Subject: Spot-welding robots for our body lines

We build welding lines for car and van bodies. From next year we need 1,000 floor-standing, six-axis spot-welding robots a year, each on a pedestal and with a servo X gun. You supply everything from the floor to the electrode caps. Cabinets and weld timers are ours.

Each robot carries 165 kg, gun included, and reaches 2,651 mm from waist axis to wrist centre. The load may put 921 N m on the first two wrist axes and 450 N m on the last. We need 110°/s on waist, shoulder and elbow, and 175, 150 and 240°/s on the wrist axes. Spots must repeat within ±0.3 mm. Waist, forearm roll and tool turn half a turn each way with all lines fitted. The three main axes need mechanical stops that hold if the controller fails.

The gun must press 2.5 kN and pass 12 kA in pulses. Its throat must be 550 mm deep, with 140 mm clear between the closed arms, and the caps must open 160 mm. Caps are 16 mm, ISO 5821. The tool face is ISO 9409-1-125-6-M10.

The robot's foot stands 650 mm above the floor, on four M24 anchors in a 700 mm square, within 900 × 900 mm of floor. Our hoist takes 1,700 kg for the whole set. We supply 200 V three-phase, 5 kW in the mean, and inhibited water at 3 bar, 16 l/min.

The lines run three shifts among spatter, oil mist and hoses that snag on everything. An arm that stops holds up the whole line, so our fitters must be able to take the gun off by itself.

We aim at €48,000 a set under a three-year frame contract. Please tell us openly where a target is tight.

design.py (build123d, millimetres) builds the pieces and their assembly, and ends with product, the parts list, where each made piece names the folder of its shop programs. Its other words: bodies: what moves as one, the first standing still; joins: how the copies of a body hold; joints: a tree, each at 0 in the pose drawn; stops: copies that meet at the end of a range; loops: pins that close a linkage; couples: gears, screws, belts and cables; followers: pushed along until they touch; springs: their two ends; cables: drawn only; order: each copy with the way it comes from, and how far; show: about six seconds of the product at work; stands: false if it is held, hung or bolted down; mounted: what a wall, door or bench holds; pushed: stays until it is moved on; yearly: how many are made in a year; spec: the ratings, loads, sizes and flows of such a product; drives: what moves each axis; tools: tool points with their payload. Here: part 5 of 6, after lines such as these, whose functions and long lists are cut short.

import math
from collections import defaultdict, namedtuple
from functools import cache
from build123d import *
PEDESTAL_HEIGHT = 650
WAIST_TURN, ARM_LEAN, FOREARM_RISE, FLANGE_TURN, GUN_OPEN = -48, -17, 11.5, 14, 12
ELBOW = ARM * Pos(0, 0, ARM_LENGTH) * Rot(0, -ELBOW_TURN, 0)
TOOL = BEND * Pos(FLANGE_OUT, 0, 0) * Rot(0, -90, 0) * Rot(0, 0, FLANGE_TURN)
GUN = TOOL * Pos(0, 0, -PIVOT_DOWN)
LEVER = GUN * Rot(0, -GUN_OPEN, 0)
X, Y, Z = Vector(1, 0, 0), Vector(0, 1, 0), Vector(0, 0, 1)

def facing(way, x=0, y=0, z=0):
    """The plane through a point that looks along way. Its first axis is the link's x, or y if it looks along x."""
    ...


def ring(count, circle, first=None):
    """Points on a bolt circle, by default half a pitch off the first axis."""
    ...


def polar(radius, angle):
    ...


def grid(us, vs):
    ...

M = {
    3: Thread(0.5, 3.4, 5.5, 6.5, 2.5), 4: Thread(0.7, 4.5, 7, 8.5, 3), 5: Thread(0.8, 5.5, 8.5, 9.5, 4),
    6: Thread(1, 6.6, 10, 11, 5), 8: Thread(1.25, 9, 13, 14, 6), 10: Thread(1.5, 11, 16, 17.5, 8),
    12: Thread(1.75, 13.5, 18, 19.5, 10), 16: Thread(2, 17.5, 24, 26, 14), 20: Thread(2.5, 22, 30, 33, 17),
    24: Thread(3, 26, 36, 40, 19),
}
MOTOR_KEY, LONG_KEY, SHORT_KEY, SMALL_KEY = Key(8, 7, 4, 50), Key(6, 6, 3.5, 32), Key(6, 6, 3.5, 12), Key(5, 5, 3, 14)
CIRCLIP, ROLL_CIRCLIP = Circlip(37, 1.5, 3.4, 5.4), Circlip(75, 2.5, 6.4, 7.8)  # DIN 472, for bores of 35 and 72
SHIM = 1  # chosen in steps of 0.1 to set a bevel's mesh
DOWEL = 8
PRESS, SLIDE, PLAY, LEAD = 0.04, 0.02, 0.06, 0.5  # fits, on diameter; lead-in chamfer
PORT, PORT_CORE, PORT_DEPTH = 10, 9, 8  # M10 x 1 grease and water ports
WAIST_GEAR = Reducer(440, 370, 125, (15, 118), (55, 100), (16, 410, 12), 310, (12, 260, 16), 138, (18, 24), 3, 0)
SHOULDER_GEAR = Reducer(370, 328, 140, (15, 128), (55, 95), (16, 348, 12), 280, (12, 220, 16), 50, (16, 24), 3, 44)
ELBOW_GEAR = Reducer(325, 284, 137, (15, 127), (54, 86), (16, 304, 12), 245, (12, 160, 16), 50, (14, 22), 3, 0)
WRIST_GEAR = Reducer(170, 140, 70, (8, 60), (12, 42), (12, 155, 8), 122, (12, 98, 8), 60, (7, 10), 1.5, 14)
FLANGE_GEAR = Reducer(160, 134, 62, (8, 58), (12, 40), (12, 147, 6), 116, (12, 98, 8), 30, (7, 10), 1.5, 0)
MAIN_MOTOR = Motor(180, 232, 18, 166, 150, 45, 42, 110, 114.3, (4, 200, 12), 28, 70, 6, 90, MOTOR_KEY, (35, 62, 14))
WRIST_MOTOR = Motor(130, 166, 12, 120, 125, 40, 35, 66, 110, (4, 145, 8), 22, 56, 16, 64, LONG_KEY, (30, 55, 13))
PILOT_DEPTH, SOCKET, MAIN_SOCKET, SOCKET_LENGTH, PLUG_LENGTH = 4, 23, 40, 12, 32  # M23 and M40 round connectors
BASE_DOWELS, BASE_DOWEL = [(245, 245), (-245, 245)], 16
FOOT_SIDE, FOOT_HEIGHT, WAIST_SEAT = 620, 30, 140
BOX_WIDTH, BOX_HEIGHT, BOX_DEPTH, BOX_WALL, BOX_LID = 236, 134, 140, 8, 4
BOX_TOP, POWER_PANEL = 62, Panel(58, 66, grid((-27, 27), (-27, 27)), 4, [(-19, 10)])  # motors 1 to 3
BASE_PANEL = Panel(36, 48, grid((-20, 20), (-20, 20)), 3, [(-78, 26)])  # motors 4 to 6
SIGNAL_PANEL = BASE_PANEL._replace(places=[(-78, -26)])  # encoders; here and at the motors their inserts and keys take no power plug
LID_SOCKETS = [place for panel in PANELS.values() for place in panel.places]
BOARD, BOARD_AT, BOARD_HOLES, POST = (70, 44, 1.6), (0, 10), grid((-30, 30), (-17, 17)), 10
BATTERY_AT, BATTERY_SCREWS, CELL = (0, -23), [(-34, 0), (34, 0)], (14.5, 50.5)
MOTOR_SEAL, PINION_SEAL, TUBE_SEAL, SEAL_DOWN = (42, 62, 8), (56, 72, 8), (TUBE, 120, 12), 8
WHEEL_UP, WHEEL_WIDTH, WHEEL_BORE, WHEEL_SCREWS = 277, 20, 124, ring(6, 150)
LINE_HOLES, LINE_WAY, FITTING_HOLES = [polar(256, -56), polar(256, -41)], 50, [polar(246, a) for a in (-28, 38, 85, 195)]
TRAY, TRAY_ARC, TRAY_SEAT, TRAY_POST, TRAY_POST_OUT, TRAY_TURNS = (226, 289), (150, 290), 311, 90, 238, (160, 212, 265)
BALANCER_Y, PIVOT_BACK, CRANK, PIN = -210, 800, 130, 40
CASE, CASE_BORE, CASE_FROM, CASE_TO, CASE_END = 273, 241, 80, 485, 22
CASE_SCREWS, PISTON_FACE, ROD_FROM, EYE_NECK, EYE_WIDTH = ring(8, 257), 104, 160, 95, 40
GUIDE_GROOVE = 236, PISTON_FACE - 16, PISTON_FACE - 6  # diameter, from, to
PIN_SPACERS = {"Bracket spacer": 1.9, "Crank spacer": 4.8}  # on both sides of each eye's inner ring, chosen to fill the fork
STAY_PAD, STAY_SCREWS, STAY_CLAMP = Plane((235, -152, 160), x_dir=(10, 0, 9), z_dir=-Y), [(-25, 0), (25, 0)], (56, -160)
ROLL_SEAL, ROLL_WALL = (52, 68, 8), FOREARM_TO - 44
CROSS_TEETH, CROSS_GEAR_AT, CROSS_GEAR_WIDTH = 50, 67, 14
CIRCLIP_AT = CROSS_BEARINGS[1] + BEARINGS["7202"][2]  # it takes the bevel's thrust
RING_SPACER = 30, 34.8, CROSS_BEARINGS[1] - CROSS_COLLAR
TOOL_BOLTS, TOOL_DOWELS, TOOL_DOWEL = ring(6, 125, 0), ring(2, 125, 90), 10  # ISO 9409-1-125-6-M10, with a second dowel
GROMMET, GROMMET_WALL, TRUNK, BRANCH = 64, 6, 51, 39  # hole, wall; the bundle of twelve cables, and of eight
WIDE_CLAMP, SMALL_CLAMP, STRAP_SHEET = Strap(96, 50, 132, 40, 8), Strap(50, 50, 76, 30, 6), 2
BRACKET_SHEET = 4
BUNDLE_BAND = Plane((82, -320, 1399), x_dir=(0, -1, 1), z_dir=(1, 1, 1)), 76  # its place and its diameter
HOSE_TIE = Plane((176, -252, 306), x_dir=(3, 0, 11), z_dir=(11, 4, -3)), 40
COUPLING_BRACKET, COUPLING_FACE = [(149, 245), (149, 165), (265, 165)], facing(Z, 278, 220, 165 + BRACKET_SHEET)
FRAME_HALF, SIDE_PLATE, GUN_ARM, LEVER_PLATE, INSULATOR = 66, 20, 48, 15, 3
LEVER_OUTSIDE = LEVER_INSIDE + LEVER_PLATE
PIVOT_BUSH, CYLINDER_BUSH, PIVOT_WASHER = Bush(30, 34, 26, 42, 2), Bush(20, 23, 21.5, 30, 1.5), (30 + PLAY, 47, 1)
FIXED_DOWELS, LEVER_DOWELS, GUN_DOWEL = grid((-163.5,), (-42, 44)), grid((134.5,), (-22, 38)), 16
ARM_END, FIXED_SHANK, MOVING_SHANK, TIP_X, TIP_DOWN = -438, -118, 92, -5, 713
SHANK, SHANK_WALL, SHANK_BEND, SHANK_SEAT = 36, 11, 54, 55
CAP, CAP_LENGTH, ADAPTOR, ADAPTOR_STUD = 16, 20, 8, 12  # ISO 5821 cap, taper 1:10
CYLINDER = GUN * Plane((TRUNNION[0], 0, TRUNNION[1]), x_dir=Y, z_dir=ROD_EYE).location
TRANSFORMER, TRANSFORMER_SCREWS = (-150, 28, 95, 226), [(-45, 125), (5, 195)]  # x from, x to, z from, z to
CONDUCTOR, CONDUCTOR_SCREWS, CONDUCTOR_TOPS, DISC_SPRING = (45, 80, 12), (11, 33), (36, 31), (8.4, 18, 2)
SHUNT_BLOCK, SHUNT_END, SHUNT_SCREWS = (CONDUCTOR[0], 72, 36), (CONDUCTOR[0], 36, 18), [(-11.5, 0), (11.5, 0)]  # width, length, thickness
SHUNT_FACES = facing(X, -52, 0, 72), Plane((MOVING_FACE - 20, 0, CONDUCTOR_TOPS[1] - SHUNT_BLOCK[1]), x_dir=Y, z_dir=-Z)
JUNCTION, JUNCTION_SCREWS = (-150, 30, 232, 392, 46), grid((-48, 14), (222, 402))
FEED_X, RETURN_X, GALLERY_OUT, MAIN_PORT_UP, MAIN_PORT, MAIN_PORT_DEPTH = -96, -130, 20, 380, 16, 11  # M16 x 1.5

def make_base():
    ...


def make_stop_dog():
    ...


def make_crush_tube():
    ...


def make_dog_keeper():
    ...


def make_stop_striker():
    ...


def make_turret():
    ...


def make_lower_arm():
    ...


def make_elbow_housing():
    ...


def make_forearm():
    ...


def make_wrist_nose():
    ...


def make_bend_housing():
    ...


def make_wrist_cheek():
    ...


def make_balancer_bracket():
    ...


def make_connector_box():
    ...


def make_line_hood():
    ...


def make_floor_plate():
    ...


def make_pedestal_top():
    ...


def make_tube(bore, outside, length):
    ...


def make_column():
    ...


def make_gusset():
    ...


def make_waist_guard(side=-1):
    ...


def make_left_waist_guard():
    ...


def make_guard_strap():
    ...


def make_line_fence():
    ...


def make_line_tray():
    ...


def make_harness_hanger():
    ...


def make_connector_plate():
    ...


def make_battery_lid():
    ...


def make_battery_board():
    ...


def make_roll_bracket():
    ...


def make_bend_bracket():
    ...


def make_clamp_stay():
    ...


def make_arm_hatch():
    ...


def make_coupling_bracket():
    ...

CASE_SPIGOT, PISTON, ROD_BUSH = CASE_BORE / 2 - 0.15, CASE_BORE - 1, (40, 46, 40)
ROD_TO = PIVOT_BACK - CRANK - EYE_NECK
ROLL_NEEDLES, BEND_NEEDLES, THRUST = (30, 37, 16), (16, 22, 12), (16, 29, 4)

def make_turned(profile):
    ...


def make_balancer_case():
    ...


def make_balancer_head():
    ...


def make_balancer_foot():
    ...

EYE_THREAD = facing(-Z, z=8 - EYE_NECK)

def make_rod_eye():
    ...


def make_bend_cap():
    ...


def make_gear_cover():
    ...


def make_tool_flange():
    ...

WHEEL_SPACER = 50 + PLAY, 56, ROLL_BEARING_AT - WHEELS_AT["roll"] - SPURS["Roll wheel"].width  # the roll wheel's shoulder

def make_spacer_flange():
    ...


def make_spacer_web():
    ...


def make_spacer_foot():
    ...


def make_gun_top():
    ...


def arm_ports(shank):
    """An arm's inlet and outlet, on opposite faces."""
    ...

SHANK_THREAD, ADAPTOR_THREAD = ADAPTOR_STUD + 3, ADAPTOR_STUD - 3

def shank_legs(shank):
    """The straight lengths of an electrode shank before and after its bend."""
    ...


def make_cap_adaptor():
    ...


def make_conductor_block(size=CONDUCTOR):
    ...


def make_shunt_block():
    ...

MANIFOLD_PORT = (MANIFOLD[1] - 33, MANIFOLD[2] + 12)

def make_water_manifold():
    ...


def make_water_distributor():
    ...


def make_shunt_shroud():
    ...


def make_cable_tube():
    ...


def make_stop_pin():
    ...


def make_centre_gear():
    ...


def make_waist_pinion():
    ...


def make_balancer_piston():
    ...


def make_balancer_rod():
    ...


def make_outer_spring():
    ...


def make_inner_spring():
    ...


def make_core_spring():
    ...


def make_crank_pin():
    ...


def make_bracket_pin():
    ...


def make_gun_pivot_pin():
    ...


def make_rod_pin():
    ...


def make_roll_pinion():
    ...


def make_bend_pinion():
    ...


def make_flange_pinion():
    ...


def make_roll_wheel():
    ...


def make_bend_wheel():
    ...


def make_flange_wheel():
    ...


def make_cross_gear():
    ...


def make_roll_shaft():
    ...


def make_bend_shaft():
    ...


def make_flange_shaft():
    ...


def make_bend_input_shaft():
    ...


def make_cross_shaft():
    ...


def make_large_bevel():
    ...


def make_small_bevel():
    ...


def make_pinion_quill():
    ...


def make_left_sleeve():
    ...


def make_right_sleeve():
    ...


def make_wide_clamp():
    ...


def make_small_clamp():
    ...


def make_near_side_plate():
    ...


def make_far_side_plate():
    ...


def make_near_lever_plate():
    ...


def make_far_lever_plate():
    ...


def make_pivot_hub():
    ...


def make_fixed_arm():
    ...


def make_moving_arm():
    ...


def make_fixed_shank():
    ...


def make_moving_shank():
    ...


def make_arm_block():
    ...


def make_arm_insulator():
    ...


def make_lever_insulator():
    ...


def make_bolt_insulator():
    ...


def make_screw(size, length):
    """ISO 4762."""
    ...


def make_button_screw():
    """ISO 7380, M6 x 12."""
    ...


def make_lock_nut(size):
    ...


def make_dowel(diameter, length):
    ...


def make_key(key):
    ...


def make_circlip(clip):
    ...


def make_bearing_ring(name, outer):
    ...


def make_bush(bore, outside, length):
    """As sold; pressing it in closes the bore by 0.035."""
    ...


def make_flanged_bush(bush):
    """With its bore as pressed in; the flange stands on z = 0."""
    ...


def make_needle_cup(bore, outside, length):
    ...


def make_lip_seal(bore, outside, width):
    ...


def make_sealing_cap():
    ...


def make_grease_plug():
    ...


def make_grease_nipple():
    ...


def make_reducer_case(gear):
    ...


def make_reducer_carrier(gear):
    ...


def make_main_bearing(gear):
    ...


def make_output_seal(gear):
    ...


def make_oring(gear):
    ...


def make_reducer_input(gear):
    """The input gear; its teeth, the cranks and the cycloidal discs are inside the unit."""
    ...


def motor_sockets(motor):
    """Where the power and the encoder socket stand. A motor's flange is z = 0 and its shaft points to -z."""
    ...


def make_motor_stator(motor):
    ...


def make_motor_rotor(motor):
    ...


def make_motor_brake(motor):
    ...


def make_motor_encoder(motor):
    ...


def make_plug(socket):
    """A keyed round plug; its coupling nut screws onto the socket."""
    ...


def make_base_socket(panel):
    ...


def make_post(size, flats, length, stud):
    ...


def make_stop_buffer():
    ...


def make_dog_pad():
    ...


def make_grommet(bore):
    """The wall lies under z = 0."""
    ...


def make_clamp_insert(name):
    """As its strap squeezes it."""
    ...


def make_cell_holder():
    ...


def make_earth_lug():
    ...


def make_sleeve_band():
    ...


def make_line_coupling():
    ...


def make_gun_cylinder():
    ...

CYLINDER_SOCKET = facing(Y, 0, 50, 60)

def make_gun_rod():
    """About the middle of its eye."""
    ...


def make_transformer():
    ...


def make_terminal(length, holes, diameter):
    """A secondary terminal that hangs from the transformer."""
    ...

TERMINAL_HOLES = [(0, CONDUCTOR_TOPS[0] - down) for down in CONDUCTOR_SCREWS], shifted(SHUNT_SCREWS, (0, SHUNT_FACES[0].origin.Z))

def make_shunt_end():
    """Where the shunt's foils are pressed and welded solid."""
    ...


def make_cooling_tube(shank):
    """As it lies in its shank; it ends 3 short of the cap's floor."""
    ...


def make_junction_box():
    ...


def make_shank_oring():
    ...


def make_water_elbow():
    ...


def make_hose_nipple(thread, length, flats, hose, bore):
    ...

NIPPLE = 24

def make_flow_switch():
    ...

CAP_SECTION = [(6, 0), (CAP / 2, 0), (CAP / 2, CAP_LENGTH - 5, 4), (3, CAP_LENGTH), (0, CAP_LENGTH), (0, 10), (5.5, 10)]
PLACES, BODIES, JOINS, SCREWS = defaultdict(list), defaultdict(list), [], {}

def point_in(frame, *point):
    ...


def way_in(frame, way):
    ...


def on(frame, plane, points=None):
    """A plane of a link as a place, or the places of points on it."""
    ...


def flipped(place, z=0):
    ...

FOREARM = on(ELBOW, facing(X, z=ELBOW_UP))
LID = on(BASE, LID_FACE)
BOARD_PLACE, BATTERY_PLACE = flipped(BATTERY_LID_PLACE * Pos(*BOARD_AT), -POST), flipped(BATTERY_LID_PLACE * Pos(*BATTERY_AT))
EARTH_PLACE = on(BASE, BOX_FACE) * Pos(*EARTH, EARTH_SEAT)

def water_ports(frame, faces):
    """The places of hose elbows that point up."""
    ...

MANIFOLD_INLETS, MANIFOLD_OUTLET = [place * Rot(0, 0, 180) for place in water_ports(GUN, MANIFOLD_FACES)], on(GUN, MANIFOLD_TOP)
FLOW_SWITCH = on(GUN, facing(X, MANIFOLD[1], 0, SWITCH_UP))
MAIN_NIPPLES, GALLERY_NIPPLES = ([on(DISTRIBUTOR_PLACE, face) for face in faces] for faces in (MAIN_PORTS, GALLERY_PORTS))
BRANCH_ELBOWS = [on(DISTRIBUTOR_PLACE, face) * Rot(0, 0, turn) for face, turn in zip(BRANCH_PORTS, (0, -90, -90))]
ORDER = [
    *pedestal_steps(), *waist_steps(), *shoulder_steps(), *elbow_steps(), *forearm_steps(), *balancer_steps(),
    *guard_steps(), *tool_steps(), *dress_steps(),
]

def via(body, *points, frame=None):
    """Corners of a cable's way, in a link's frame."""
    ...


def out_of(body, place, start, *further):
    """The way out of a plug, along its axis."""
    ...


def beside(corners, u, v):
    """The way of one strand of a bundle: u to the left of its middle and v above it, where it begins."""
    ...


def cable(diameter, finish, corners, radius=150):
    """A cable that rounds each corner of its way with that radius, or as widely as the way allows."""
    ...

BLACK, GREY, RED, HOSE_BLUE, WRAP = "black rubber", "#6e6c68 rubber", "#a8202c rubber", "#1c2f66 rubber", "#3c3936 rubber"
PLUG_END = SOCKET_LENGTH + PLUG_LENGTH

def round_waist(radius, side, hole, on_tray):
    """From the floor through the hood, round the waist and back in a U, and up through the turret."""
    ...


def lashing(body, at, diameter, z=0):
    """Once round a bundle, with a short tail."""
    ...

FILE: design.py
def welding_lines():
    """Weld current, water, gun power and signals, from the floor to the coupling on the elbow housing."""
    stay = on(ELBOW, STAY_PAD) * Pos(*STAY_CLAMP, BRACKET_SHEET + WIDE_CLAMP.height / 2)
    coupling = on(ELBOW, COUPLING_FACE)
    hoses = (
        round_waist(277, -24, LINE_HOLES[0], (272, 241)) + via("turret", (20, -290, 430), (-50, -284, 400), (-370, -284, 400), (-330, -392, 482), (40, -345, 505))
        + via("arm", (-24, -312, 90), (-24, -309, 380), (-24, -358, 740), (-24, -358, 950), (-250, -370, 1130), (-170, -370, 1310), (40, -385, 1330))
        + via("elbow", (70, -290, 335), (235, -230, 290)) + via("elbow", (24, 110, 0), (24, -20, 0), (24, -105, 0), frame=stay)
        + via("elbow", (350, 60, -45)) + via("elbow", (16, 0, -190), (16, 0, -40), frame=coupling)
    )
    sleeved = (
        via("arm", (24, -309, 280), (24, -309, 380), (24, -358, 740), (24, -358, 950), (-45, -385, 1150), (50, -370, 1330))
        + via("elbow", (70, -280, 285), (205, -215, 250)) + via("elbow", (-24, 110, 0), (-24, -22, 0), frame=stay)
    )
    current = (
        round_waist(250, 24, LINE_HOLES[1], (266, 272))[:-1] + via("turret", (*LINE_HOLES[1], 405), (170, -315, 440)) + via("arm", (24, -309, 60)) + sleeved[1:-1]
        + via("elbow", (-24, -20, 0), (-24, -110, 0), frame=stay) + via("elbow", (310, 70, -45)) + via("elbow", (-20, 0, -170), (-20, 0, -40), frame=coupling)
    )
    strands = [(16, RED, 8, 8), (16, RED, -8, -8), (13, HOSE_BLUE, 8, -8), (13, BLACK, -8, 8)]
    return [
        cable(22, BLACK, current), cable(42, GREY, sleeved), *(cable(d, finish, beside(hoses, u, v)) for d, finish, u, v in strands),
        *(cable(6, ZINC, lashing("arm", *BUNDLE_BAND, z)) for z in (-7.5, -2.5, 2.5, 7.5)),
        cable(5, "white plastic", lashing("elbow", *HOSE_TIE)),
    ]


def wrist_bundle():
    """The wrapped lines from the coupling, through the U in the sleeve, past the bend axis and across the tool spacer."""
    wrap = [(385, 67, 117), (385, 112, 117), (395, 155, 117), (455, 196, 115), (530, 196, 108), (582, 155, 106), (588, 108, 106), (590, 60, 106), (635, 12, 100)]
    way = (
        out_of("elbow", on(ELBOW, COUPLING_FACE), 36, 60) + via("elbow", (385, 175, 358))
        + via("elbow", *((*polar(radius, turn), x) for x, turn, radius in wrap[:4]), frame=FOREARM)
        + via("nose", *((*polar(radius, turn), x) for x, turn, radius in wrap[4:]), frame=FOREARM)
        + via("nose", (-540, 102, 0), (-490, 125, 0), (-170, 125, 0)) + via("bend", (0, 175, 25), (120, 161, 0), (240, 161, 0), (390, 205, -20), (400, 305, -120), (285, 280, -170), (285, 130, -60))
        + via("gun", (0, 70, -60), (0, -150, -60), (-170, -165, -60), (-275, -135, -150), (-250, -109, -250), (JUNCTION[0], -109, -250), frame=TOOL)
    )
    return [cable(15, WRAP, beside(way, u, v), 110) for u, v in [(0, 0), *ring(6, 30)]]


def gun_lines():
    barb = lambda body, place, length: out_of(body, on(place, facing(Y, z=12)), 20, length)
    fixed, moving = water_ports(GUN, arm_ports(FIXED_SHANK)), water_ports(LEVER, arm_ports(MOVING_SHANK))[::-1]
    out, middle = SHUNT_END[1] / 2, SHUNT_END[2] / 2
    ends, outside = (on(GUN, SHUNT_FACES[0]), on(LEVER, SHUNT_FACES[1])), FRAME_HALF + SIDE_PLATE
    foil = lambda u, v: via("gun", (u, -out, middle + v), (u, v - 130, middle + v), frame=ends[0]) + via("lever", (u, -out, middle - v), frame=ends[1])
    return [
        *[cable(9, "copper", foil(u, v), 43 - v) for u, v in grid(range(-18, 19, 9), (-4.5, 4.5))],  # the foils between the shunt's ends
        cable(22, BLACK, via("gun", (JUNCTION[1], -112, 290), (102, -112, 290), (102, 0, 200), (TRANSFORMER[1], 0, 200))),
        cable(8, BLACK, via("gun", (-110, -115, JUNCTION[2]), (-110, -115, 160), (-110, -FRAME_HALF, 160))),  # thermostat and current coil
        cable(10, BLACK, via("gun", (-120, -109, JUNCTION[3]), (-120, -109, 450)) + out_of("cylinder", on(CYLINDER, CYLINDER_SOCKET), PLUG_END, 50)[::-1]),
        *[cable(16, RED, out_of("gun", place, NIPPLE, 2 * outside - NIPPLE)) for place in MAIN_NIPPLES],
        *[
            cable(10, HOSE_BLUE, out_of("gun", place, NIPPLE) + via("gun", (x, outside + GALLERY_OUT, 180), (x, FRAME_HALF, 180)))
            for place, x in zip(GALLERY_NIPPLES, (FEED_X, RETURN_X))
        ],
        cable(10, RED, barb("gun", BRANCH_ELBOWS[0], 192) + via("gun", (FEED_X, -45, 86), (FEED_X, -45, -80)) + barb("gun", fixed[0], 140)[::-1], 32),
        cable(10, HOSE_BLUE, barb("gun", BRANCH_ELBOWS[1], 150) + via("lever", (110, 135, 20), (125, 100, -90)) + barb("lever", moving[1], 170)[::-1]),
        cable(10, HOSE_BLUE, barb("gun", fixed[1], 200) + via("gun", (-90, 115, -100), (-70, 115, 70)) + via("lever", (150, 110, 60)) + barb("lever", MANIFOLD_INLETS[1], 66)[::-1]),
        cable(10, RED, barb("lever", moving[0], 200) + via("lever", (130, -50, -50), (MANIFOLD_PORT[0], -50, 0)) + barb("lever", MANIFOLD_INLETS[0], 50)[::-1], 60),
        cable(10, HOSE_BLUE, barb("lever", MANIFOLD_OUTLET, 100) + via("lever", (215, 133, 365)) + barb("gun", BRANCH_ELBOWS[2], 190)[::-1], 60),
        cable(5, BLACK, via("lever", (0, -14, 24), (0, -200, 24), frame=FLOW_SWITCH) + via("lever", (215, -60, -60), (205, -60, 200)) + via("gun", (100, -109, 260), (JUNCTION[1], -109, 260)), 50),
    ]


def base_lines():
    """The cabinet's three cables, the earth wire, and the two-core leads of the encoder battery."""
    floor = lambda y, x: via("base", (x + 70, y, -330), (x, y, 14 - PEDESTAL_HEIGHT), (-900, y, 14 - PEDESTAL_HEIGHT))
    lead = lambda start, end: start + end[::-1]
    earth = via("base", (22, 0, 3.7), (68, 0, 3.7), (68, 6, 50), frame=EARTH_PLACE)
    service_loop = out_of("base", BOARD_PLACE * Pos(-18, 0), 8, 85) + via("base", (84, -32, -103), (84, -41, -42), frame=LID)  # lets the lid out 120 mm
    return [
        *[
            cable(d, BLACK, out_of("base", LID * Pos(*socket, 3), PLUG_END, out) + floor(y, -590 - out), 110)
            for socket, (d, out, y) in zip(LID_SOCKETS, ((34, 170, -20), (22, 90, -124), (16, 130, -160)))
        ],
        cable(6.5, "#8fb000 rubber", lead(earth, out_of("base", flipped(LID * Pos(*LID_SOCKETS[0]) * Pos(20, -14)), 14, 45))),
        cable(4, RED, lead(out_of("base", BATTERY_PLACE * Pos(27, 0), 13, 26), out_of("base", BOARD_PLACE * Pos(18, 0), 8, 21))),
        cable(4, RED, lead(service_loop, out_of("base", flipped(LID * Pos(*LID_SOCKETS[2]) * Pos(0, -15)), 14, 28)), 15),
    ]


# ================================================================ assembly
def copies(name, piece):
    return [place * piece for place in PLACES[name]]


if __name__ == "__main__":
    assembly = Compound(children=[
        *copies("Floor plate", make_floor_plate()),  # Floor plate
        *copies("Column", make_column()),  # Column
        *copies("Gusset", make_gusset()),  # Gusset
        *copies("Pedestal top", make_pedestal_top()),  # Pedestal top
        *copies("Base", make_base()),  # Base
        *copies("Cable tube", make_cable_tube()),  # Cable tube
        *copies("Waist guard", make_waist_guard()),  # Waist guard
        *copies("Left waist guard", make_left_waist_guard()),  # Left waist guard
        *copies("Guard strap", make_guard_strap()),  # Guard strap
        *copies("Line tray", make_line_tray()),  # Line tray
        *copies("Stop dog", make_stop_dog()),  # Stop dog
        *copies("Stop striker", make_stop_striker()),  # Stop striker
        *copies("Crush tube", make_crush_tube()),  # Crush tube
        *copies("Dog keeper", make_dog_keeper()),  # Dog keeper
        *copies("Stop pin", make_stop_pin()),  # Stop pin
        *copies("Line fence", make_line_fence()),  # Line fence
        *copies("Battery lid", make_battery_lid()),  # Battery lid
        *copies("Harness hanger", make_harness_hanger()),  # Harness hanger
        *copies("Connector box", make_connector_box()),  # Connector box
        *copies("Connector plate", make_connector_plate()),  # Connector plate
        *copies("Line hood", make_line_hood()),  # Line hood
        *copies("Battery board", make_battery_board()),  # Battery board
        *copies("Turret", make_turret()),  # Turret
        *copies("Centre gear", make_centre_gear()),  # Centre gear
        *copies("Waist pinion", make_waist_pinion()),  # Waist pinion
        *copies("Lower arm", make_lower_arm()),  # Lower arm
        *copies("Arm hatch", make_arm_hatch()),  # Arm hatch
        *copies("Balancer bracket", make_balancer_bracket()),  # Balancer bracket
        *copies("Balancer case", make_balancer_case()),  # Balancer case
        *copies("Balancer head", make_balancer_head()),  # Balancer head
        *copies("Balancer foot", make_balancer_foot()),  # Balancer foot
        *copies("Balancer piston", make_balancer_piston()),  # Balancer piston
        *copies("Balancer rod", make_balancer_rod()),  # Balancer rod
        *copies("Rod eye", make_rod_eye()),  # Rod eye
        *copies("Outer spring", make_outer_spring()),  # Outer spring
        *copies("Inner spring", make_inner_spring()),  # Inner spring
        *copies("Core spring", make_core_spring()),  # Core spring
        *copies("Crank pin", make_crank_pin()),  # Crank pin
        *copies("Bracket pin", make_bracket_pin()),  # Bracket pin
        *copies("Gun pivot pin", make_gun_pivot_pin()),  # Gun pivot pin
        *copies("Rod pin", make_rod_pin()),  # Rod pin
        *copies("Elbow housing", make_elbow_housing()),  # Elbow housing
        *copies("Forearm", make_forearm()),  # Forearm
        *copies("Roll pinion", make_roll_pinion()),  # Roll pinion
        *copies("Bend pinion", make_bend_pinion()),  # Bend pinion
        *copies("Flange pinion", make_flange_pinion()),  # Flange pinion
        *copies("Roll wheel", make_roll_wheel()),  # Roll wheel
        *copies("Bend wheel", make_bend_wheel()),  # Bend wheel
        *copies("Flange wheel", make_flange_wheel()),  # Flange wheel
        *copies("Cross gear", make_cross_gear()),  # Cross gear
        *copies("Roll shaft", make_roll_shaft()),  # Roll shaft
        *copies("Bend shaft", make_bend_shaft()),  # Bend shaft
        *copies("Flange shaft", make_flange_shaft()),  # Flange shaft
        *copies("Bend input shaft", make_bend_input_shaft()),  # Bend input shaft
        *copies("Cross shaft", make_cross_shaft()),  # Cross shaft
        *copies("Large bevel", make_large_bevel()),  # Large bevel
        *copies("Small bevel", make_small_bevel()),  # Small bevel
        *copies("Pinion quill", make_pinion_quill()),  # Pinion quill
        *copies("Wrist nose", make_wrist_nose()),  # Wrist nose
        *copies("Bend housing", make_bend_housing()),  # Bend housing
        *copies("Wrist cheek", make_wrist_cheek()),  # Wrist cheek
        *copies("Bend cap", make_bend_cap()),  # Bend cap
        *copies("Gear cover", make_gear_cover()),  # Gear cover
        *copies("Tool flange", make_tool_flange()),  # Tool flange
        *copies("Left sleeve", make_left_sleeve()),  # Left sleeve
        *copies("Right sleeve", make_right_sleeve()),  # Right sleeve
        *copies("Wide clamp", make_wide_clamp()),  # Wide clamp
        *copies("Small clamp", make_small_clamp()),  # Small clamp
        *copies("Clamp stay", make_clamp_stay()),  # Clamp stay
        *copies("Coupling bracket", make_coupling_bracket()),  # Coupling bracket
        *copies("Roll bracket", make_roll_bracket()),  # Roll bracket
        *copies("Bend bracket", make_bend_bracket()),  # Bend bracket
        *copies("Spacer flange", make_spacer_flange()),  # Spacer flange
        *copies("Spacer web", make_spacer_web()),  # Spacer web
        *copies("Spacer foot", make_spacer_foot()),  # Spacer foot
        *copies("Gun top", make_gun_top()),  # Gun top
        *copies("Near side plate", make_near_side_plate()),  # Near side plate
        *copies("Far side plate", make_far_side_plate()),  # Far side plate
        *copies("Near lever plate", make_near_lever_plate()),  # Near lever plate
        *copies("Far lever plate", make_far_lever_plate()),  # Far lever plate
        *copies("Pivot hub", make_pivot_hub()),  # Pivot hub
        *copies("Fixed arm", make_fixed_arm()),  # Fixed arm
        *copies("Moving arm", make_moving_arm()),  # Moving arm
        *copies("Fixed shank", make_fixed_shank()),  # Fixed shank
        *copies("Moving shank", make_moving_shank()),  # Moving shank
        *copies("Cap adaptor", make_cap_adaptor()),  # Cap adaptor
        *copies("Conductor block", make_conductor_block()),  # Conductor block
        *copies("Shunt block", make_shunt_block()),  # Shunt block
        *copies("Lever insulator", make_lever_insulator()),  # Lever insulator
        *copies("Arm block", make_arm_block()),  # Arm block
        *copies("Arm insulator", make_arm_insulator()),  # Arm insulator
        *copies("Bolt insulator", make_bolt_insulator()),  # Bolt insulator
        *copies("Water manifold", make_water_manifold()),  # Water manifold
        *copies("Water distributor", make_water_distributor()),  # Water distributor
        *copies("Shunt shroud", make_shunt_shroud()),  # Shunt shroud
        *copies("Waist reducer case", make_reducer_case(WAIST_GEAR)),  # Waist reducer case
        *copies("Waist reducer carrier", make_reducer_carrier(WAIST_GEAR)),  # Waist reducer carrier
        *copies("Waist main bearing", make_main_bearing(WAIST_GEAR)),  # Waist main bearing
        *copies("Waist lip seal", make_output_seal(WAIST_GEAR)),  # Waist lip seal
        *copies("Waist O ring", make_oring(WAIST_GEAR)),  # Waist O ring
        *copies("Waist reducer input", make_reducer_input(WAIST_GEAR)),  # Waist reducer input
        *copies("Shoulder reducer case", make_reducer_case(SHOULDER_GEAR)),  # Shoulder reducer case
        *copies("Shoulder reducer carrier", make_reducer_carrier(SHOULDER_GEAR)),  # Shoulder reducer carrier
        *copies("Shoulder main bearing", make_main_bearing(SHOULDER_GEAR)),  # Shoulder main bearing
        *copies("Shoulder lip seal", make_output_seal(SHOULDER_GEAR)),  # Shoulder lip seal
        *copies("Shoulder O ring", make_oring(SHOULDER_GEAR)),  # Shoulder O ring
        *copies("Shoulder reducer input", make_reducer_input(SHOULDER_GEAR)),  # Shoulder reducer input
        *copies("Elbow reducer case", make_reducer_case(ELBOW_GEAR)),  # Elbow reducer case
        *copies("Elbow reducer carrier", make_reducer_carrier(ELBOW_GEAR)),  # Elbow reducer carrier
        *copies("Elbow main bearing", make_main_bearing(ELBOW_GEAR)),  # Elbow main bearing
        *copies("Elbow lip seal", make_output_seal(ELBOW_GEAR)),  # Elbow lip seal
        *copies("Elbow O ring", make_oring(ELBOW_GEAR)),  # Elbow O ring
        *copies("Elbow reducer input", make_reducer_input(ELBOW_GEAR)),  # Elbow reducer input
        *copies("Wrist reducer case", make_reducer_case(WRIST_GEAR)),  # Wrist reducer case
        *copies("Wrist reducer carrier", make_reducer_carrier(WRIST_GEAR)),  # Wrist reducer carrier
        *copies("Wrist main bearing", make_main_bearing(WRIST_GEAR)),  # Wrist main bearing
        *copies("Wrist lip seal", make_output_seal(WRIST_GEAR)),  # Wrist lip seal
        *copies("Wrist O ring", make_oring(WRIST_GEAR)),  # Wrist O ring
        *copies("Wrist reducer input", make_reducer_input(WRIST_GEAR)),  # Wrist reducer input
        *copies("Flange reducer case", make_reducer_case(FLANGE_GEAR)),  # Flange reducer case
        *copies("Flange reducer carrier", make_reducer_carrier(FLANGE_GEAR)),  # Flange reducer carrier
        *copies("Flange main bearing", make_main_bearing(FLANGE_GEAR)),  # Flange main bearing
        *copies("Flange lip seal", make_output_seal(FLANGE_GEAR)),  # Flange lip seal
        *copies("Flange O ring", make_oring(FLANGE_GEAR)),  # Flange O ring
        *copies("Flange reducer input", make_reducer_input(FLANGE_GEAR)),  # Flange reducer input
        *copies("Main motor stator", make_motor_stator(MAIN_MOTOR)),  # Main motor stator
        *copies("Main motor rotor", make_motor_rotor(MAIN_MOTOR)),  # Main motor rotor
        *copies("Main motor bearing", make_tube(*MAIN_MOTOR.bearing)),  # Main motor bearing
        *copies("Main motor brake", make_motor_brake(MAIN_MOTOR)),  # Main motor brake
        *copies("Main motor encoder", make_motor_encoder(MAIN_MOTOR)),  # Main motor encoder
        *copies("Wrist motor stator", make_motor_stator(WRIST_MOTOR)),  # Wrist motor stator
        *copies("Wrist motor rotor", make_motor_rotor(WRIST_MOTOR)),  # Wrist motor rotor
        *copies("Wrist motor bearing", make_tube(*WRIST_MOTOR.bearing)),  # Wrist motor bearing
        *copies("Wrist motor brake", make_motor_brake(WRIST_MOTOR)),  # Wrist motor brake
        *copies("Wrist motor encoder", make_motor_encoder(WRIST_MOTOR)),  # Wrist motor encoder
        *copies("Bearing 6002 inner ring", make_bearing_ring("6002", outer=False)),  # Bearing 6002 inner ring
        *copies("Bearing 6002 outer ring", make_bearing_ring("6002", outer=True)),  # Bearing 6002 outer ring
        *copies("Bearing 7202 inner ring", make_bearing_ring("7202", outer=False)),  # Bearing 7202 inner ring
        *copies("Bearing 7202 outer ring", make_bearing_ring("7202", outer=True)),  # Bearing 7202 outer ring
        *copies("Bearing 6901 inner ring", make_bearing_ring("6901", outer=False)),  # Bearing 6901 inner ring
        *copies("Bearing 6901 outer ring", make_bearing_ring("6901", outer=True)),  # Bearing 6901 outer ring
        *copies("Bearing 6906 inner ring", make_bearing_ring("6906", outer=False)),  # Bearing 6906 inner ring
        *copies("Bearing 6906 outer ring", make_bearing_ring("6906", outer=True)),  # Bearing 6906 outer ring
        *copies("Bearing 5008 inner ring", make_bearing_ring("5008", outer=False)),  # Bearing 5008 inner ring
        *copies("Bearing 5008 outer ring", make_bearing_ring("5008", outer=True)),  # Bearing 5008 outer ring
        *copies("Bearing 6910 inner ring", make_bearing_ring("6910", outer=False)),  # Bearing 6910 inner ring
        *copies("Bearing 6910 outer ring", make_bearing_ring("6910", outer=True)),  # Bearing 6910 outer ring
        *copies("Needle cup 16", make_needle_cup(*BEND_NEEDLES)),  # Needle cup 16
        *copies("Needle cup 30", make_needle_cup(*ROLL_NEEDLES)),  # Needle cup 30
        *copies("Thrust bearing", make_tube(THRUST[0] + PLAY, THRUST[1], THRUST[2] - 0.05)),  # Thrust bearing
        *copies("Bush 30", make_flanged_bush(PIVOT_BUSH)),  # Bush 30
        *copies("Bush 20", make_flanged_bush(CYLINDER_BUSH)),  # Bush 20
        *copies("Pivot washer", make_tube(*PIVOT_WASHER)),  # Pivot washer
        *copies("Bush 40", make_bush(*ROD_BUSH)),  # Bush 40
        *copies("Motor seal", make_lip_seal(*MOTOR_SEAL)),  # Motor seal
        *copies("Pinion seal", make_lip_seal(*PINION_SEAL)),  # Pinion seal
        *copies("Tube seal", make_lip_seal(*TUBE_SEAL)),  # Tube seal
        *copies("Key 8x7x50", make_key(MOTOR_KEY)),  # Key 8x7x50
        *copies("Key 6x6x32", make_key(LONG_KEY)),  # Key 6x6x32
        *copies("Key 6x6x12", make_key(SHORT_KEY)),  # Key 6x6x12
        *copies("Key 5x5x14", make_key(SMALL_KEY)),  # Key 5x5x14
        *copies("Circlip 35", make_circlip(CIRCLIP)),  # Circlip 35
        *copies("Circlip 72", make_circlip(ROLL_CIRCLIP)),  # Circlip 72
        *copies("Wheel spacer", make_tube(*WHEEL_SPACER)),  # Wheel spacer
        *copies("Shim 15", make_tube(15 + PLAY, 20, SHIM)),  # Shim 15
        *copies("Shim 30", make_tube(30 + PLAY, 35, SHIM)),  # Shim 30
        *copies("Gear spacer", make_tube(15 + PLAY, 20, CROSS_GEAR_AT - CIRCLIP_AT)),  # Gear spacer
        *copies("Tail spacer", make_tube(15 + PLAY, 20, 3)),  # Tail spacer
        *copies("Ring spacer", make_tube(*RING_SPACER)),  # Ring spacer
        *copies("Bracket spacer", make_tube(PIN + PLAY, 48, PIN_SPACERS["Bracket spacer"])),  # Bracket spacer
        *copies("Crank spacer", make_tube(PIN + PLAY, 48, PIN_SPACERS["Crank spacer"])),  # Crank spacer
        *copies("Roll seal", make_lip_seal(*ROLL_SEAL)),  # Roll seal
        *copies("Sealing cap", make_sealing_cap()),  # Sealing cap
        *copies("Large washer", make_tube(6.4, 18, 1.6)),  # Large washer
        *copies("Shaft end washer", make_tube(M[6].clear, 34, 3)),  # Shaft end washer
        *copies("Dowel", make_dowel(DOWEL, 20)),  # Dowel
        *copies("Tool dowel", make_dowel(TOOL_DOWEL, 20)),  # Tool dowel
        *copies("Frame dowel", make_dowel(TOOL_DOWEL, 40)),  # Frame dowel
        *copies("Base dowel", make_dowel(BASE_DOWEL, 50)),  # Base dowel
        *copies("Lever dowel", make_dowel(GUN_DOWEL + PRESS, 2 * LEVER_OUTSIDE)),  # Lever dowel
        *copies("Insulating dowel", make_dowel(GUN_DOWEL + PRESS, 170)),  # Insulating dowel
        *copies("Lock nut M5", make_lock_nut(5)),  # Lock nut M5
        *copies("Lock nut M6", make_lock_nut(6)),  # Lock nut M6
        *copies("Lock nut M8", make_lock_nut(8)),  # Lock nut M8
        *copies("Lock nut M20", make_lock_nut(20)),  # Lock nut M20
        *copies("Sleeve band", make_sleeve_band()),  # Sleeve band
        *copies("Earth lug", make_earth_lug()),  # Earth lug
        *copies("Grease plug", make_grease_plug()),  # Grease plug
        *copies("Grease nipple", make_grease_nipple()),  # Grease nipple
        *copies("Guide ring", make_tube(GUIDE_GROOVE[0], CASE_BORE - 0.1, 9.7)),  # Guide ring
        *copies("Motor plug", make_plug(SOCKET)),  # Motor plug
        *copies("Main motor plug", make_plug(MAIN_SOCKET)),  # Main motor plug
        *copies("Encoder plug", make_plug(SOCKET)),  # Encoder plug
        *copies("Signal plug", make_plug(SIGNAL_PANEL.size)),  # Signal plug
        *copies("Signal socket", make_base_socket(SIGNAL_PANEL)),  # Signal socket
        *copies("Base plug", make_plug(BASE_PANEL.size)),  # Base plug
        *copies("Base socket", make_base_socket(BASE_PANEL)),  # Base socket
        *copies("Power plug", make_plug(POWER_PANEL.size)),  # Power plug
        *copies("Power socket", make_base_socket(POWER_PANEL)),  # Power socket
        *copies("Trunk grommet", make_grommet(TRUNK)),  # Trunk grommet
        *copies("Branch grommet", make_grommet(BRANCH)),  # Branch grommet
        *copies("Wide insert", make_clamp_insert("Wide insert")),  # Wide insert
        *copies("Hose insert", make_clamp_insert("Hose insert")),  # Hose insert
        *copies("Bundle insert", make_clamp_insert("Bundle insert")),  # Bundle insert
        *copies("Tray post", make_post(8, 13, TRAY_POST, 12)),  # Tray post
        *copies("Stop buffer", make_stop_buffer()),  # Stop buffer
        *copies("Dog pad", make_dog_pad()),  # Dog pad
        *copies("Entry insert", make_clamp_insert("Entry insert")),  # Entry insert
        *copies("Button screw", make_button_screw()),  # Button screw
        *copies("Board post", make_post(3, 5.5, POST, BOX_LID)),  # Board post
        *copies("Holder", make_cell_holder()),  # Holder
        *copies("Encoder battery", make_dowel(*CELL)),  # Encoder battery
        *copies("Line coupling", make_line_coupling()),  # Line coupling
        *copies("Gun cylinder", make_gun_cylinder()),  # Gun cylinder
        *copies("Gun rod", make_gun_rod()),  # Gun rod
        *copies("Transformer", make_transformer()),  # Transformer
        *copies("Long terminal", make_terminal(104, TERMINAL_HOLES[0], M[8].clear)),  # Long terminal
        *copies("Short terminal", make_terminal(42, TERMINAL_HOLES[1], 8)),  # Short terminal
        *copies("Junction box", make_junction_box()),  # Junction box
        *copies("Shunt end", make_shunt_end()),  # Shunt end
        *copies("Disc washer", make_tube(*DISC_SPRING)),  # Disc washer
        *copies("Fixed cooling tube", make_cooling_tube(FIXED_SHANK)),  # Fixed cooling tube
        *copies("Moving cooling tube", make_cooling_tube(MOVING_SHANK)),  # Moving cooling tube
        *copies("Water elbow", make_water_elbow()),  # Water elbow
        *copies("Hose nipple", make_hose_nipple(PORT, 7, 13, 10, 7)),  # Hose nipple
        *copies("Main nipple", make_hose_nipple(MAIN_PORT, MAIN_PORT_DEPTH, 19, 16, 11)),  # Main nipple
        *copies("Shank O ring", make_shank_oring()),  # Shank O ring
        *copies("Flow switch", make_flow_switch()),  # Flow switch
        *copies("Electrode cap", make_turned(CAP_SECTION)),  # Electrode cap
        *copies("Screw M3x6", make_screw(3, 6)),  # Screw M3x6
        *copies("Screw M4x8", make_screw(4, 8)),  # Screw M4x8
        *copies("Screw M5x10", make_screw(5, 10)),  # Screw M5x10
        *copies("Screw M5x12", make_screw(5, 12)),  # Screw M5x12
        *copies("Screw M5x16", make_screw(5, 16)),  # Screw M5x16
        *copies("Screw M5x20", make_screw(5, 20)),  # Screw M5x20
        *copies("Screw M6x8", make_screw(6, 8)),  # Screw M6x8
        *copies("Screw M6x10", make_screw(6, 10)),  # Screw M6x10
        *copies("Screw M6x12", make_screw(6, 12)),  # Screw M6x12
        *copies("Screw M6x16", make_screw(6, 16)),  # Screw M6x16
        *copies("Screw M6x20", make_screw(6, 20)),  # Screw M6x20
        *copies("Screw M6x35", make_screw(6, 35)),  # Screw M6x35
        *copies("Screw M6x45", make_screw(6, 45)),  # Screw M6x45
        *copies("Screw M8x12", make_screw(8, 12)),  # Screw M8x12
        *copies("Screw M8x16", make_screw(8, 16)),  # Screw M8x16
        *copies("Screw M8x20", make_screw(8, 20)),  # Screw M8x20
        *copies("Screw M8x22", make_screw(8, 22)),  # Screw M8x22
        *copies("Screw M8x25", make_screw(8, 25)),  # Screw M8x25
        *copies("Screw M8x30", make_screw(8, 30)),  # Screw M8x30
        *copies("Screw M8x35", make_screw(8, 35)),  # Screw M8x35
        *copies("Screw M8x45", make_screw(8, 45)),  # Screw M8x45
        *copies("Screw M8x55", make_screw(8, 55)),  # Screw M8x55
        *copies("Screw M8x70", make_screw(8, 70)),  # Screw M8x70
        *copies("Screw M8x80", make_screw(8, 80)),  # Screw M8x80
        *copies("Screw M8x90", make_screw(8, 90)),  # Screw M8x90
        *copies("Screw M10x25", make_screw(10, 25)),  # Screw M10x25
        *copies("Screw M10x30", make_screw(10, 30)),  # Screw M10x30
        *copies("Screw M12x35", make_screw(12, 35)),  # Screw M12x35
        *copies("Screw M12x40", make_screw(12, 40)),  # Screw M12x40
        *copies("Screw M12x50", make_screw(12, 50)),  # Screw M12x50
        *copies("Screw M12x65", make_screw(12, 65)),  # Screw M12x65
        *copies("Screw M12x80", make_screw(12, 80)),  # Screw M12x80
        *copies("Screw M12x90", make_screw(12, 90)),  # Screw M12x90
        *copies("Screw M12x100", make_screw(12, 100)),  # Screw M12x100
        *copies("Screw M12x160", make_screw(12, 160)),  # Screw M12x160
        *copies("Screw M16x20", make_screw(16, 20)),  # Screw M16x20
        *copies("Screw M16x60", make_screw(16, 60)),  # Screw M16x60
        *copies("Screw M16x70", make_screw(16, 70)),  # Screw M16x70
        *copies("Screw M16x90", make_screw(16, 90)),  # Screw M16x90
        *copies("Screw M16x100", make_screw(16, 100)),  # Screw M16x100
        *copies("Screw M16x120", make_screw(16, 120)),  # Screw M16x120
        *copies("Screw M20x55", make_screw(20, 55)),  # Screw M20x55
    ])


# ================================================================ product
IRON, CAST_ALLOY, ALLOY, HARD_ALLOY = "ductile iron", "aluminium A356", "aluminium 6061-T6", "aluminium 7075-T6"
MILD, SHEET, C45, ALLOY_STEEL, GEAR_STEEL = "mild steel S235", "steel DC01", "steel C45", "alloy steel 42CrMo4", "case-hardening steel 16MnCr5"
S355, SLEEVE_PLASTIC = "structural steel S355", "ABS V0"
COPPER, LAMINATE, NBR = "copper", "phenolic laminate", "rubber NBR"
BLUE, SOOT, DARK, SLEEVE_GREY, BROWN = "#1238b0 paint", "#1b1b1d paint", "#3a3d40 paint", "#8e9194 plastic", "#7a4a26 plastic"
BRIGHT, ZINC, SILVER, BRASS = "steel", "zinc steel", "aluminium", "brass"

WAIST_UNIT = "hollow cycloidal reducer, size 320C, 34.6:1, 3136 N m, with main bearings and seals"
SHOULDER_UNIT = "cycloidal reducer, size 450E, 192.4:1, 4410 N m, with main bearings and seals"
ELBOW_UNIT = "cycloidal reducer, size 500N, 192.75:1, 4900 N m, with main bearings and seals"
WRIST_UNIT = "hollow cycloidal reducer, 53:1, 600 N m, with main bearings and seals"
FLANGE_UNIT = "cycloidal reducer, 40:1, 500 N m, with main bearings and seals"
MAIN_SERVO = "AC servo motor 200 V 5.5 kW 35 N m, 88 N m peak, to 4000 rpm, with 24 V brake and absolute encoder"
WRIST_SERVO = "AC servo motor 200 V 1.8 kW 11.5 N m, 29 N m peak, to 4000 rpm, with shaft seal, 24 V brake and absolute encoder"
GUN_SERVO = "electric cylinder 200 V 1.5 kW, 7 kN, stroke 100, with brake and encoder"
WELD_UNIT = "welding transformer 1000 Hz 500 V to 9 V DC, 50 kVA, with thermostat and current coil"

BEARING_UNITS = {  # grams of each ring
    "6002": ("deep-groove ball bearing 6002 C3", 15), "6906": ("deep-groove ball bearing 6906 C3", 25),
    "7202": ("angular-contact ball bearing 7202 B, matched for light preload", 23), "6901": ("deep-groove ball bearing 6901 C3", 5),
    "6910": ("deep-groove ball bearing 6910-2RS C3", 65), "5008": ("sealed double-row cylindrical roller bearing NNF 5008, 116 kN static", 185),
}


def made(name, material, finish):
    return name, {"folder": name.lower().replace(" ", "_"), "material": material, "finish": finish, **PLANNED.get(name, {})}


def bought(name, sold_as, finish, grams, tapped=(), **words):
    return name, {"bought": sold_as, "finish": finish, "grams": grams, **({"threads": tapped} if tapped else {}), **words}


def threads(at, points, size, length, male=False, pitch=None):
    ends = [[list(at.from_local_coords((u, v, z))) for z in (0, -length)] for u, v in points]
    return [{"male": male, "d": size, "pitch": pitch or M[size].pitch, "from": start, "to": end} for start, end in ends]


def case_threads(gear):
    return threads(facing(Z, z=gear.flange[1]), ring(*gear.case_bolts[:2]), gear.case_bolts[2], gear.flange[1] - gear.flange[0])


def output_threads(gear):
    return threads(facing(-Z), ring(*gear.output_bolts[:2]), gear.output_bolts[2], 2 * gear.output_bolts[2])


def socket_thread(at, size=SOCKET):
    return threads(at.offset(SOCKET_LENGTH), [(0, 0)], size, SOCKET_LENGTH, True, 1)


def post_threads(size, length, stud):
    return threads(Plane.XY, [(0, 0)], size, stud, True) + threads(facing(Z, z=length), [(0, 0)], size, 2 * size)


def plug_thread(size):
    return threads(facing(-Z, z=2), [(0, 0)], size, SOCKET_LENGTH - 2, False, 1)


PORT_THREAD = threads(Plane.XY, [(0, 0)], PORT, 7, True, 1)
TRANSFORMER_THREADS = [t for way in (Y, -Y) for x, z in TRANSFORMER_SCREWS for t in threads(facing(way, x, way.Y * FRAME_HALF, z), [(0, 0)], 10, 23)]
PLANNED = {
    "Balancer rod": {"threads": threads(facing(Z, z=ROD_TO + 34), [(0, 0)], 24, 29, True) + threads(facing(-Z, z=ROD_FROM - 48), [(0, 0)], 20, 34, True)},
    "Rod eye": {"threads": threads(EYE_THREAD, [(0, 0)], 24, 32)},
    "Cap adaptor": {"threads": threads(facing(-Z, z=-ADAPTOR_STUD), [(0, 0)], 16, ADAPTOR_THREAD, True)},
    **{
        name: {"threads": threads(facing(X, SHANK_BEND + shank_legs(x)[1], 0, -SHANK_BEND - shank_legs(x)[0]), [(0, 0)], 16, SHANK_THREAD)}
        for name, x in (("Fixed shank", FIXED_SHANK), ("Moving shank", MOVING_SHANK))
    },
}


def joint(name, fixed, moves, frame, at, axis, limits=None, kind="hinge"):
    words = {"name": name, "type": kind, "on": fixed, "moves": moves, "at": point_in(frame, *at), "axis": way_in(frame, axis)}
    return {**words, "range": list(limits)} if limits else words


def shaft(name, housing, frame, at, axis):
    return joint(name, housing, name, frame, at, axis)


def stacked(bodies, frame, at, axis):
    return [shaft(name, housing, frame, at, axis) for housing, name in zip(bodies, bodies[1:])]


def geared(follows, drive, ratio, follower, driver):
    return {"follows": follows, "drive": drive, "ratio": ratio, "between": [follower, driver]}


def reduced(follows, drive, ratio, name, copy=1):
    return {"follows": follows, "drive": drive, "ratio": ratio, "between": [f"{name} reducer {part}-{copy}" for part in ("input", "carrier")], "unit": True}


def driven(axis, name, copy, rated, peak, speed):
    return {"joint": axis, "by": [f"{name} stator-{copy}", f"{name} rotor-{copy}"], "rated": rated, "peak": peak, "speed": speed, "brake": True}


def water(inlet, outlet):
    return {"of": "water", "bar": 3, "in": point_in(inlet, 0, 18, 12), "out": point_in(outlet, 0, 18, 12), "bore": 5}


def move_to(angles, gun, seconds):
    return {"move": {**dict(zip(("waist", "shoulder", "elbow", "roll", "bend", "flange"), angles)), "gun": gun}, "seconds": seconds}


def weld_at(*angles):
    """Goes to a spot, closes the gun and opens it."""
    return [move_to(angles, 0, 1.6), move_to(angles, GUN_OPEN, 0.5), move_to(angles, 0, 0.4)]


PIECES = dict([
    made("Floor plate", MILD, DARK),
    made("Column", MILD, DARK),
    made("Gusset", MILD, DARK),
    made("Pedestal top", MILD, DARK),
    made("Base", IRON, BLUE),
    made("Cable tube", C45, BRIGHT),
    made("Waist guard", SHEET, "#4b4f52 paint"),
    made("Left waist guard", SHEET, "#4b4f52 paint"),
    made("Guard strap", S355, ZINC),
    made("Line tray", S355, ZINC),
    made("Stop dog", ALLOY_STEEL, "blackened steel"),
    made("Stop striker", ALLOY_STEEL, "blackened steel"),
    made("Crush tube", MILD, "blackened steel"),
    made("Dog keeper", S355, "blackened steel"),
    made("Stop pin", ALLOY_STEEL, "blackened steel"),
    made("Line fence", SHEET, ZINC),
    made("Battery lid", S355, SOOT),
    made("Harness hanger", S355, SOOT),
    made("Connector box", CAST_ALLOY, SOOT),
    made("Connector plate", S355, SOOT),
    made("Line hood", CAST_ALLOY, BLUE),
    made("Battery board", "FR4", "green plastic"),
    made("Turret", IRON, BLUE),
    made("Centre gear", GEAR_STEEL, BRIGHT),
    made("Waist pinion", GEAR_STEEL, BRIGHT),
    made("Lower arm", IRON, BLUE),
    made("Arm hatch", SHEET, SOOT),
    made("Balancer bracket", IRON, SOOT),
    made("Balancer case", S355, BLUE),
    made("Balancer head", IRON, BLUE),
    made("Balancer foot", IRON, BLUE),
    made("Balancer piston", IRON, BRIGHT),
    made("Balancer rod", ALLOY_STEEL, "chrome"),
    made("Rod eye", C45, BLUE),
    made("Outer spring", ALLOY_STEEL, SOOT),
    made("Inner spring", ALLOY_STEEL, SOOT),
    made("Core spring", ALLOY_STEEL, SOOT),
    made("Crank pin", ALLOY_STEEL, BRIGHT),
    made("Bracket pin", ALLOY_STEEL, BRIGHT),
    made("Gun pivot pin", ALLOY_STEEL, BRIGHT),
    made("Rod pin", ALLOY_STEEL, BRIGHT),
    made("Elbow housing", IRON, BLUE),
    made("Forearm", IRON, BLUE),
    made("Roll pinion", GEAR_STEEL, BRIGHT),
    made("Bend pinion", GEAR_STEEL, BRIGHT),
    made("Flange pinion", GEAR_STEEL, BRIGHT),
    made("Roll wheel", GEAR_STEEL, BRIGHT),
    made("Bend wheel", GEAR_STEEL, BRIGHT),
    made("Flange wheel", GEAR_STEEL, BRIGHT),
    made("Cross gear", GEAR_STEEL, BRIGHT),
    made("Roll shaft", ALLOY_STEEL, BRIGHT),
    made("Bend shaft", ALLOY_STEEL, BRIGHT),
    made("Flange shaft", ALLOY_STEEL, BRIGHT),
    made("Bend input shaft", ALLOY_STEEL, BRIGHT),
    made("Cross shaft", ALLOY_STEEL, BRIGHT),
    made("Large bevel", GEAR_STEEL, BRIGHT),
    made("Small bevel", GEAR_STEEL, BRIGHT),
    made("Pinion quill", C45, BRIGHT),
    made("Wrist nose", IRON, BLUE),
    made("Bend housing", IRON, BLUE),
    made("Wrist cheek", IRON, BLUE),
    made("Bend cap", ALLOY, BLUE),
    made("Gear cover", ALLOY, BLUE),
    made("Tool flange", C45, ZINC),
    made("Left sleeve", SLEEVE_PLASTIC, SLEEVE_GREY),
    made("Right sleeve", SLEEVE_PLASTIC, SLEEVE_GREY),
    made("Wide clamp", SHEET, ZINC),
    made("Small clamp", SHEET, ZINC),
    made("Clamp stay", S355, SOOT),
    made("Coupling bracket", S355, SOOT),
    made("Roll bracket", S355, SOOT),
    made("Bend bracket", S355, SOOT),
    made("Spacer flange", MILD, SOOT),
    made("Spacer web", MILD, SOOT),
    made("Spacer foot", MILD, SOOT),
    made("Gun top", ALLOY, SILVER),
    made("Near side plate", ALLOY, SILVER),
    made("Far side plate", ALLOY, SILVER),
    made("Near lever plate", HARD_ALLOY, SILVER),
    made("Far lever plate", HARD_ALLOY, SILVER),
    made("Pivot hub", C45, BRIGHT),
    made("Fixed arm", ALLOY, SILVER),
    made("Moving arm", ALLOY, SILVER),
    made("Fixed shank", COPPER, COPPER),
    made("Moving shank", COPPER, COPPER),
    made("Cap adaptor", COPPER, COPPER),
    made("Conductor block", COPPER, "silver"),
    made("Shunt block", COPPER, "silver"),
    made("Lever insulator", LAMINATE, BROWN),
    made("Arm block", ALLOY, SILVER),
    made("Arm insulator", LAMINATE, BROWN),
    made("Bolt insulator", LAMINATE, BROWN),
    made("Water manifold", ALLOY, "#55595c paint"),
    made("Water distributor", ALLOY, SILVER),
    made("Shunt shroud", SHEET, "#8f1c14 paint"),
    bought("Waist reducer case", WAIST_UNIT, BLUE, 30000),
    bought("Waist reducer carrier", WAIST_UNIT, BRIGHT, 39000, output_threads(WAIST_GEAR)),
    bought("Waist main bearing", WAIST_UNIT, BRIGHT, 2900),
    bought("Waist lip seal", WAIST_UNIT, BLACK, 250, material=NBR),
    bought("Waist O ring", WAIST_UNIT, BLACK, 25, material=NBR),
    bought("Waist reducer input", WAIST_UNIT, BRIGHT, 4500, threads(facing(Z, z=WHEEL_UP - WAIST_SEAT), WHEEL_SCREWS, 8, 10)),
    bought("Shoulder reducer case", SHOULDER_UNIT, BLUE, 18000, case_threads(SHOULDER_GEAR)),
    bought("Shoulder reducer carrier", SHOULDER_UNIT, BRIGHT, 42000),
    bought("Shoulder main bearing", SHOULDER_UNIT, BRIGHT, 2300),
    bought("Shoulder lip seal", SHOULDER_UNIT, BLACK, 200, material=NBR),
    bought("Shoulder O ring", SHOULDER_UNIT, BLACK, 25, material=NBR),
    bought("Shoulder reducer input", SHOULDER_UNIT, BRIGHT, 1700),
    bought("Elbow reducer case", ELBOW_UNIT, BLUE, 15000),
    bought("Elbow reducer carrier", ELBOW_UNIT, BRIGHT, 37000, output_threads(ELBOW_GEAR)),
    bought("Elbow main bearing", ELBOW_UNIT, BRIGHT, 1600),
    bought("Elbow lip seal", ELBOW_UNIT, BLACK, 150, material=NBR),
    bought("Elbow O ring", ELBOW_UNIT, BLACK, 20, material=NBR),
    bought("Elbow reducer input", ELBOW_UNIT, BRIGHT, 1600),
    bought("Wrist reducer case", WRIST_UNIT, BLUE, 2600, case_threads(WRIST_GEAR)),
    bought("Wrist reducer carrier", WRIST_UNIT, BRIGHT, 4200),
    bought("Wrist main bearing", WRIST_UNIT, BRIGHT, 200),
    bought("Wrist lip seal", WRIST_UNIT, BLACK, 20, material=NBR),
    bought("Wrist O ring", WRIST_UNIT, BLACK, 3, material=NBR),
    bought("Wrist reducer input", WRIST_UNIT, BRIGHT, 500),
    bought("Flange reducer case", FLANGE_UNIT, BLUE, 1900),
    bought("Flange reducer carrier", FLANGE_UNIT, BRIGHT, 3900, output_threads(FLANGE_GEAR)),
    bought("Flange main bearing", FLANGE_UNIT, BRIGHT, 190),
    bought("Flange lip seal", FLANGE_UNIT, BLACK, 20, material=NBR),
    bought("Flange O ring", FLANGE_UNIT, BLACK, 3, material=NBR),
    bought("Flange reducer input", FLANGE_UNIT, BRIGHT, 280),
    bought("Main motor stator", MAIN_SERVO, SOOT, 13000, socket_thread(motor_sockets(MAIN_MOTOR)[0], MAIN_SOCKET)),
    bought("Main motor rotor", MAIN_SERVO, BRIGHT, 5500, threads(facing(-Z, z=-MAIN_MOTOR.reach), [(0, 0)], 6, 15)),
    bought("Main motor bearing", MAIN_SERVO, BRIGHT, 150),
    bought("Main motor brake", MAIN_SERVO, SOOT, 4000),
    bought("Main motor encoder", MAIN_SERVO, SOOT, 600, socket_thread(motor_sockets(MAIN_MOTOR)[1])),
    bought("Wrist motor stator", WRIST_SERVO, SOOT, 5800),
    bought("Wrist motor rotor", WRIST_SERVO, BRIGHT, 2500, threads(facing(-Z, z=-WRIST_MOTOR.reach), [(0, 0)], 6, 15)),
    bought("Wrist motor bearing", WRIST_SERVO, BRIGHT, 120),
    bought("Wrist motor brake", WRIST_SERVO, SOOT, 1700, socket_thread(motor_sockets(WRIST_MOTOR)[0])),
    bought("Wrist motor encoder", WRIST_SERVO, SOOT, 300, socket_thread(motor_sockets(WRIST_MOTOR)[1])),
    *[bought(f"Bearing {name} {side} ring", sold_as, BRIGHT, grams) for name, (sold_as, grams) in BEARING_UNITS.items() for side in ("inner", "outer")],
    bought("Needle cup 16", "drawn-cup needle bearing HK 1612", BRIGHT, 12),
    bought("Needle cup 30", "drawn-cup needle bearing HK 3016-2RS", BRIGHT, 31),
    bought("Thrust bearing", "needle thrust bearing AXK 1629 with two washers AS 1629", BRIGHT, 12),
    bought("Bush 30", "wrapped bronze flanged bush 30 x 34 x 26 with grease pockets, ISO 3547", BRASS, 52, material="phosphor bronze"),
    bought("Bush 20", "PTFE-lined bronze flanged bush 20 x 23 x 21.5, ISO 3547", BRASS, 22, material="phosphor bronze"),
    bought("Pivot washer", "hardened thrust washer AS 3047", BRIGHT, 8),
    bought("Bush 40", "sintered bronze bush 40 x 46 x 40", BRASS, 110, material="sintered bronze"),
    bought("Motor seal", "shaft seal DIN 3760 42 x 62 x 8", BLACK, 22, material=NBR),
    bought("Pinion seal", "shaft seal DIN 3760 56 x 72 x 8", BLACK, 26, material=NBR),
    bought("Tube seal", "shaft seal DIN 3760 100 x 120 x 12", BLACK, 70, material=NBR),
    bought("Key 8x7x50", "parallel key DIN 6885 A 8x7x50, 42CrMo4", BRIGHT, 21),
    bought("Key 6x6x32", "parallel key DIN 6885 A 6x6x32, 42CrMo4", BRIGHT, 9),
    bought("Key 6x6x12", "parallel key DIN 6885 A 6x6x12, 42CrMo4", BRIGHT, 3),
    bought("Key 5x5x14", "parallel key DIN 6885 A 5x5x14, 42CrMo4", BRIGHT, 2),
    bought("Circlip 35", "circlip DIN 472 35 x 1.5", "blackened steel", 3.5, material="spring steel", flexible=True),
    bought("Circlip 72", "circlip DIN 472 72 x 2.5", "blackened steel", 18, material="spring steel", flexible=True),
    bought("Wheel spacer", "ground spacer ring 50 x 56 x 15", BRIGHT, 58),
    bought("Shim 15", "shim washer 15 x 20 x 1", BRIGHT, 1),
    bought("Shim 30", "shim washer 30 x 35 x 1", BRIGHT, 2),
    bought("Gear spacer", "ground spacer ring 15 x 20 x 6", BRIGHT, 6),
    bought("Tail spacer", "ground spacer ring 15 x 20 x 3", BRIGHT, 3),
    bought("Ring spacer", "ground spacer ring 30 x 34.8 x 6", BRIGHT, 12),
    *[bought(name, f"ground spacer ring 40 x 48 x {width}", BRIGHT, round(4.3 * width)) for name, width in PIN_SPACERS.items()],
    bought("Roll seal", "shaft seal DIN 3760 52 x 68 x 8", BLACK, 24, material=NBR),
    bought("Sealing cap", "rubber-covered sealing cap 25 x 7", BLACK, 6, material=NBR),
    bought("Large washer", "large washer ISO 7093 6.4 x 18 x 1.6", ZINC, 3),
    bought("Shaft end washer", "shaft end washer 6.6 x 34 x 3", BRIGHT, 20),
    ("Dowel", {"bought": "ISO2338 8x20"}),
    ("Tool dowel", {"bought": "ISO2338 10x20"}),
    ("Frame dowel", {"bought": "ISO2338 10x40"}),
    ("Base dowel", {"bought": "ISO2338 16x50"}),
    bought("Lever dowel", "ground glass-epoxy dowel 16 x 84", BROWN, 32),
    bought("Insulating dowel", "ground glass-epoxy dowel 16 x 170", BROWN, 65),
    ("Lock nut M5", {"bought": "ISO7040 M5"}),
    ("Lock nut M6", {"bought": "ISO7040 M6"}),
    ("Lock nut M8", {"bought": "ISO7040 M8"}),
    ("Lock nut M20", {"bought": "ISO7040 M20"}),
    bought("Sleeve band", "worm-drive hose clip DIN 3017 250-270 x 12", ZINC, 70, material="stainless steel 304", flexible=True),
    bought("Earth lug", "ring terminal DIN 46234 8-10, tinned", ZINC, 3, material=COPPER),
    bought("Grease plug", "taper pipe plug DIN 906 M10x1", ZINC, 4, PORT_THREAD),
    bought("Grease nipple", "grease nipple DIN 71412 A M6", ZINC, 3, threads(Plane.XY, [(0, 0)], 6, 5.5, True)),
    bought("Guide ring", "piston guide band 9.7 x 2.5, bronze-filled PTFE", BROWN, 55, material="PTFE", flexible=True),
    bought("Motor plug", "keyed round plug M23, 600 V 30 A", DARK, 90, plug_thread(SOCKET)),
    bought("Main motor plug", "keyed round plug M40, 600 V 70 A", DARK, 280, plug_thread(MAIN_SOCKET)),
    bought("Encoder plug", "shielded round signal plug M23, 12 contacts, signal keying", DARK, 90, plug_thread(SOCKET)),
    bought("Signal plug", "shielded round signal plug, size 36, 48 contacts, key position W", ZINC, 260, plug_thread(SIGNAL_PANEL.size)),
    bought("Signal socket", "signal panel socket, size 36, 48 contacts, key position W", ZINC, 150, socket_thread(facing(Z, z=3), SIGNAL_PANEL.size)),
    bought("Base plug", "keyed round plug, size 36, 600 V 23 A a contact", ZINC, 260, plug_thread(BASE_PANEL.size)),
    bought("Base socket", "keyed panel socket, size 36, 600 V 23 A a contact", ZINC, 150, socket_thread(facing(Z, z=3), BASE_PANEL.size)),
    bought("Power plug", "keyed round plug, size 58, 600 V, ten contacts of 46 A and six of 13 A", ZINC, 520, plug_thread(POWER_PANEL.size)),
    bought("Power socket", "keyed panel socket, size 58, 600 V, ten contacts of 46 A and six of 13 A", ZINC, 330, socket_thread(facing(Z, z=3), POWER_PANEL.size)),
    bought("Trunk grommet", "split strain-relief grommet 64 x 6, bore 51", BLACK, 60, material=NBR),
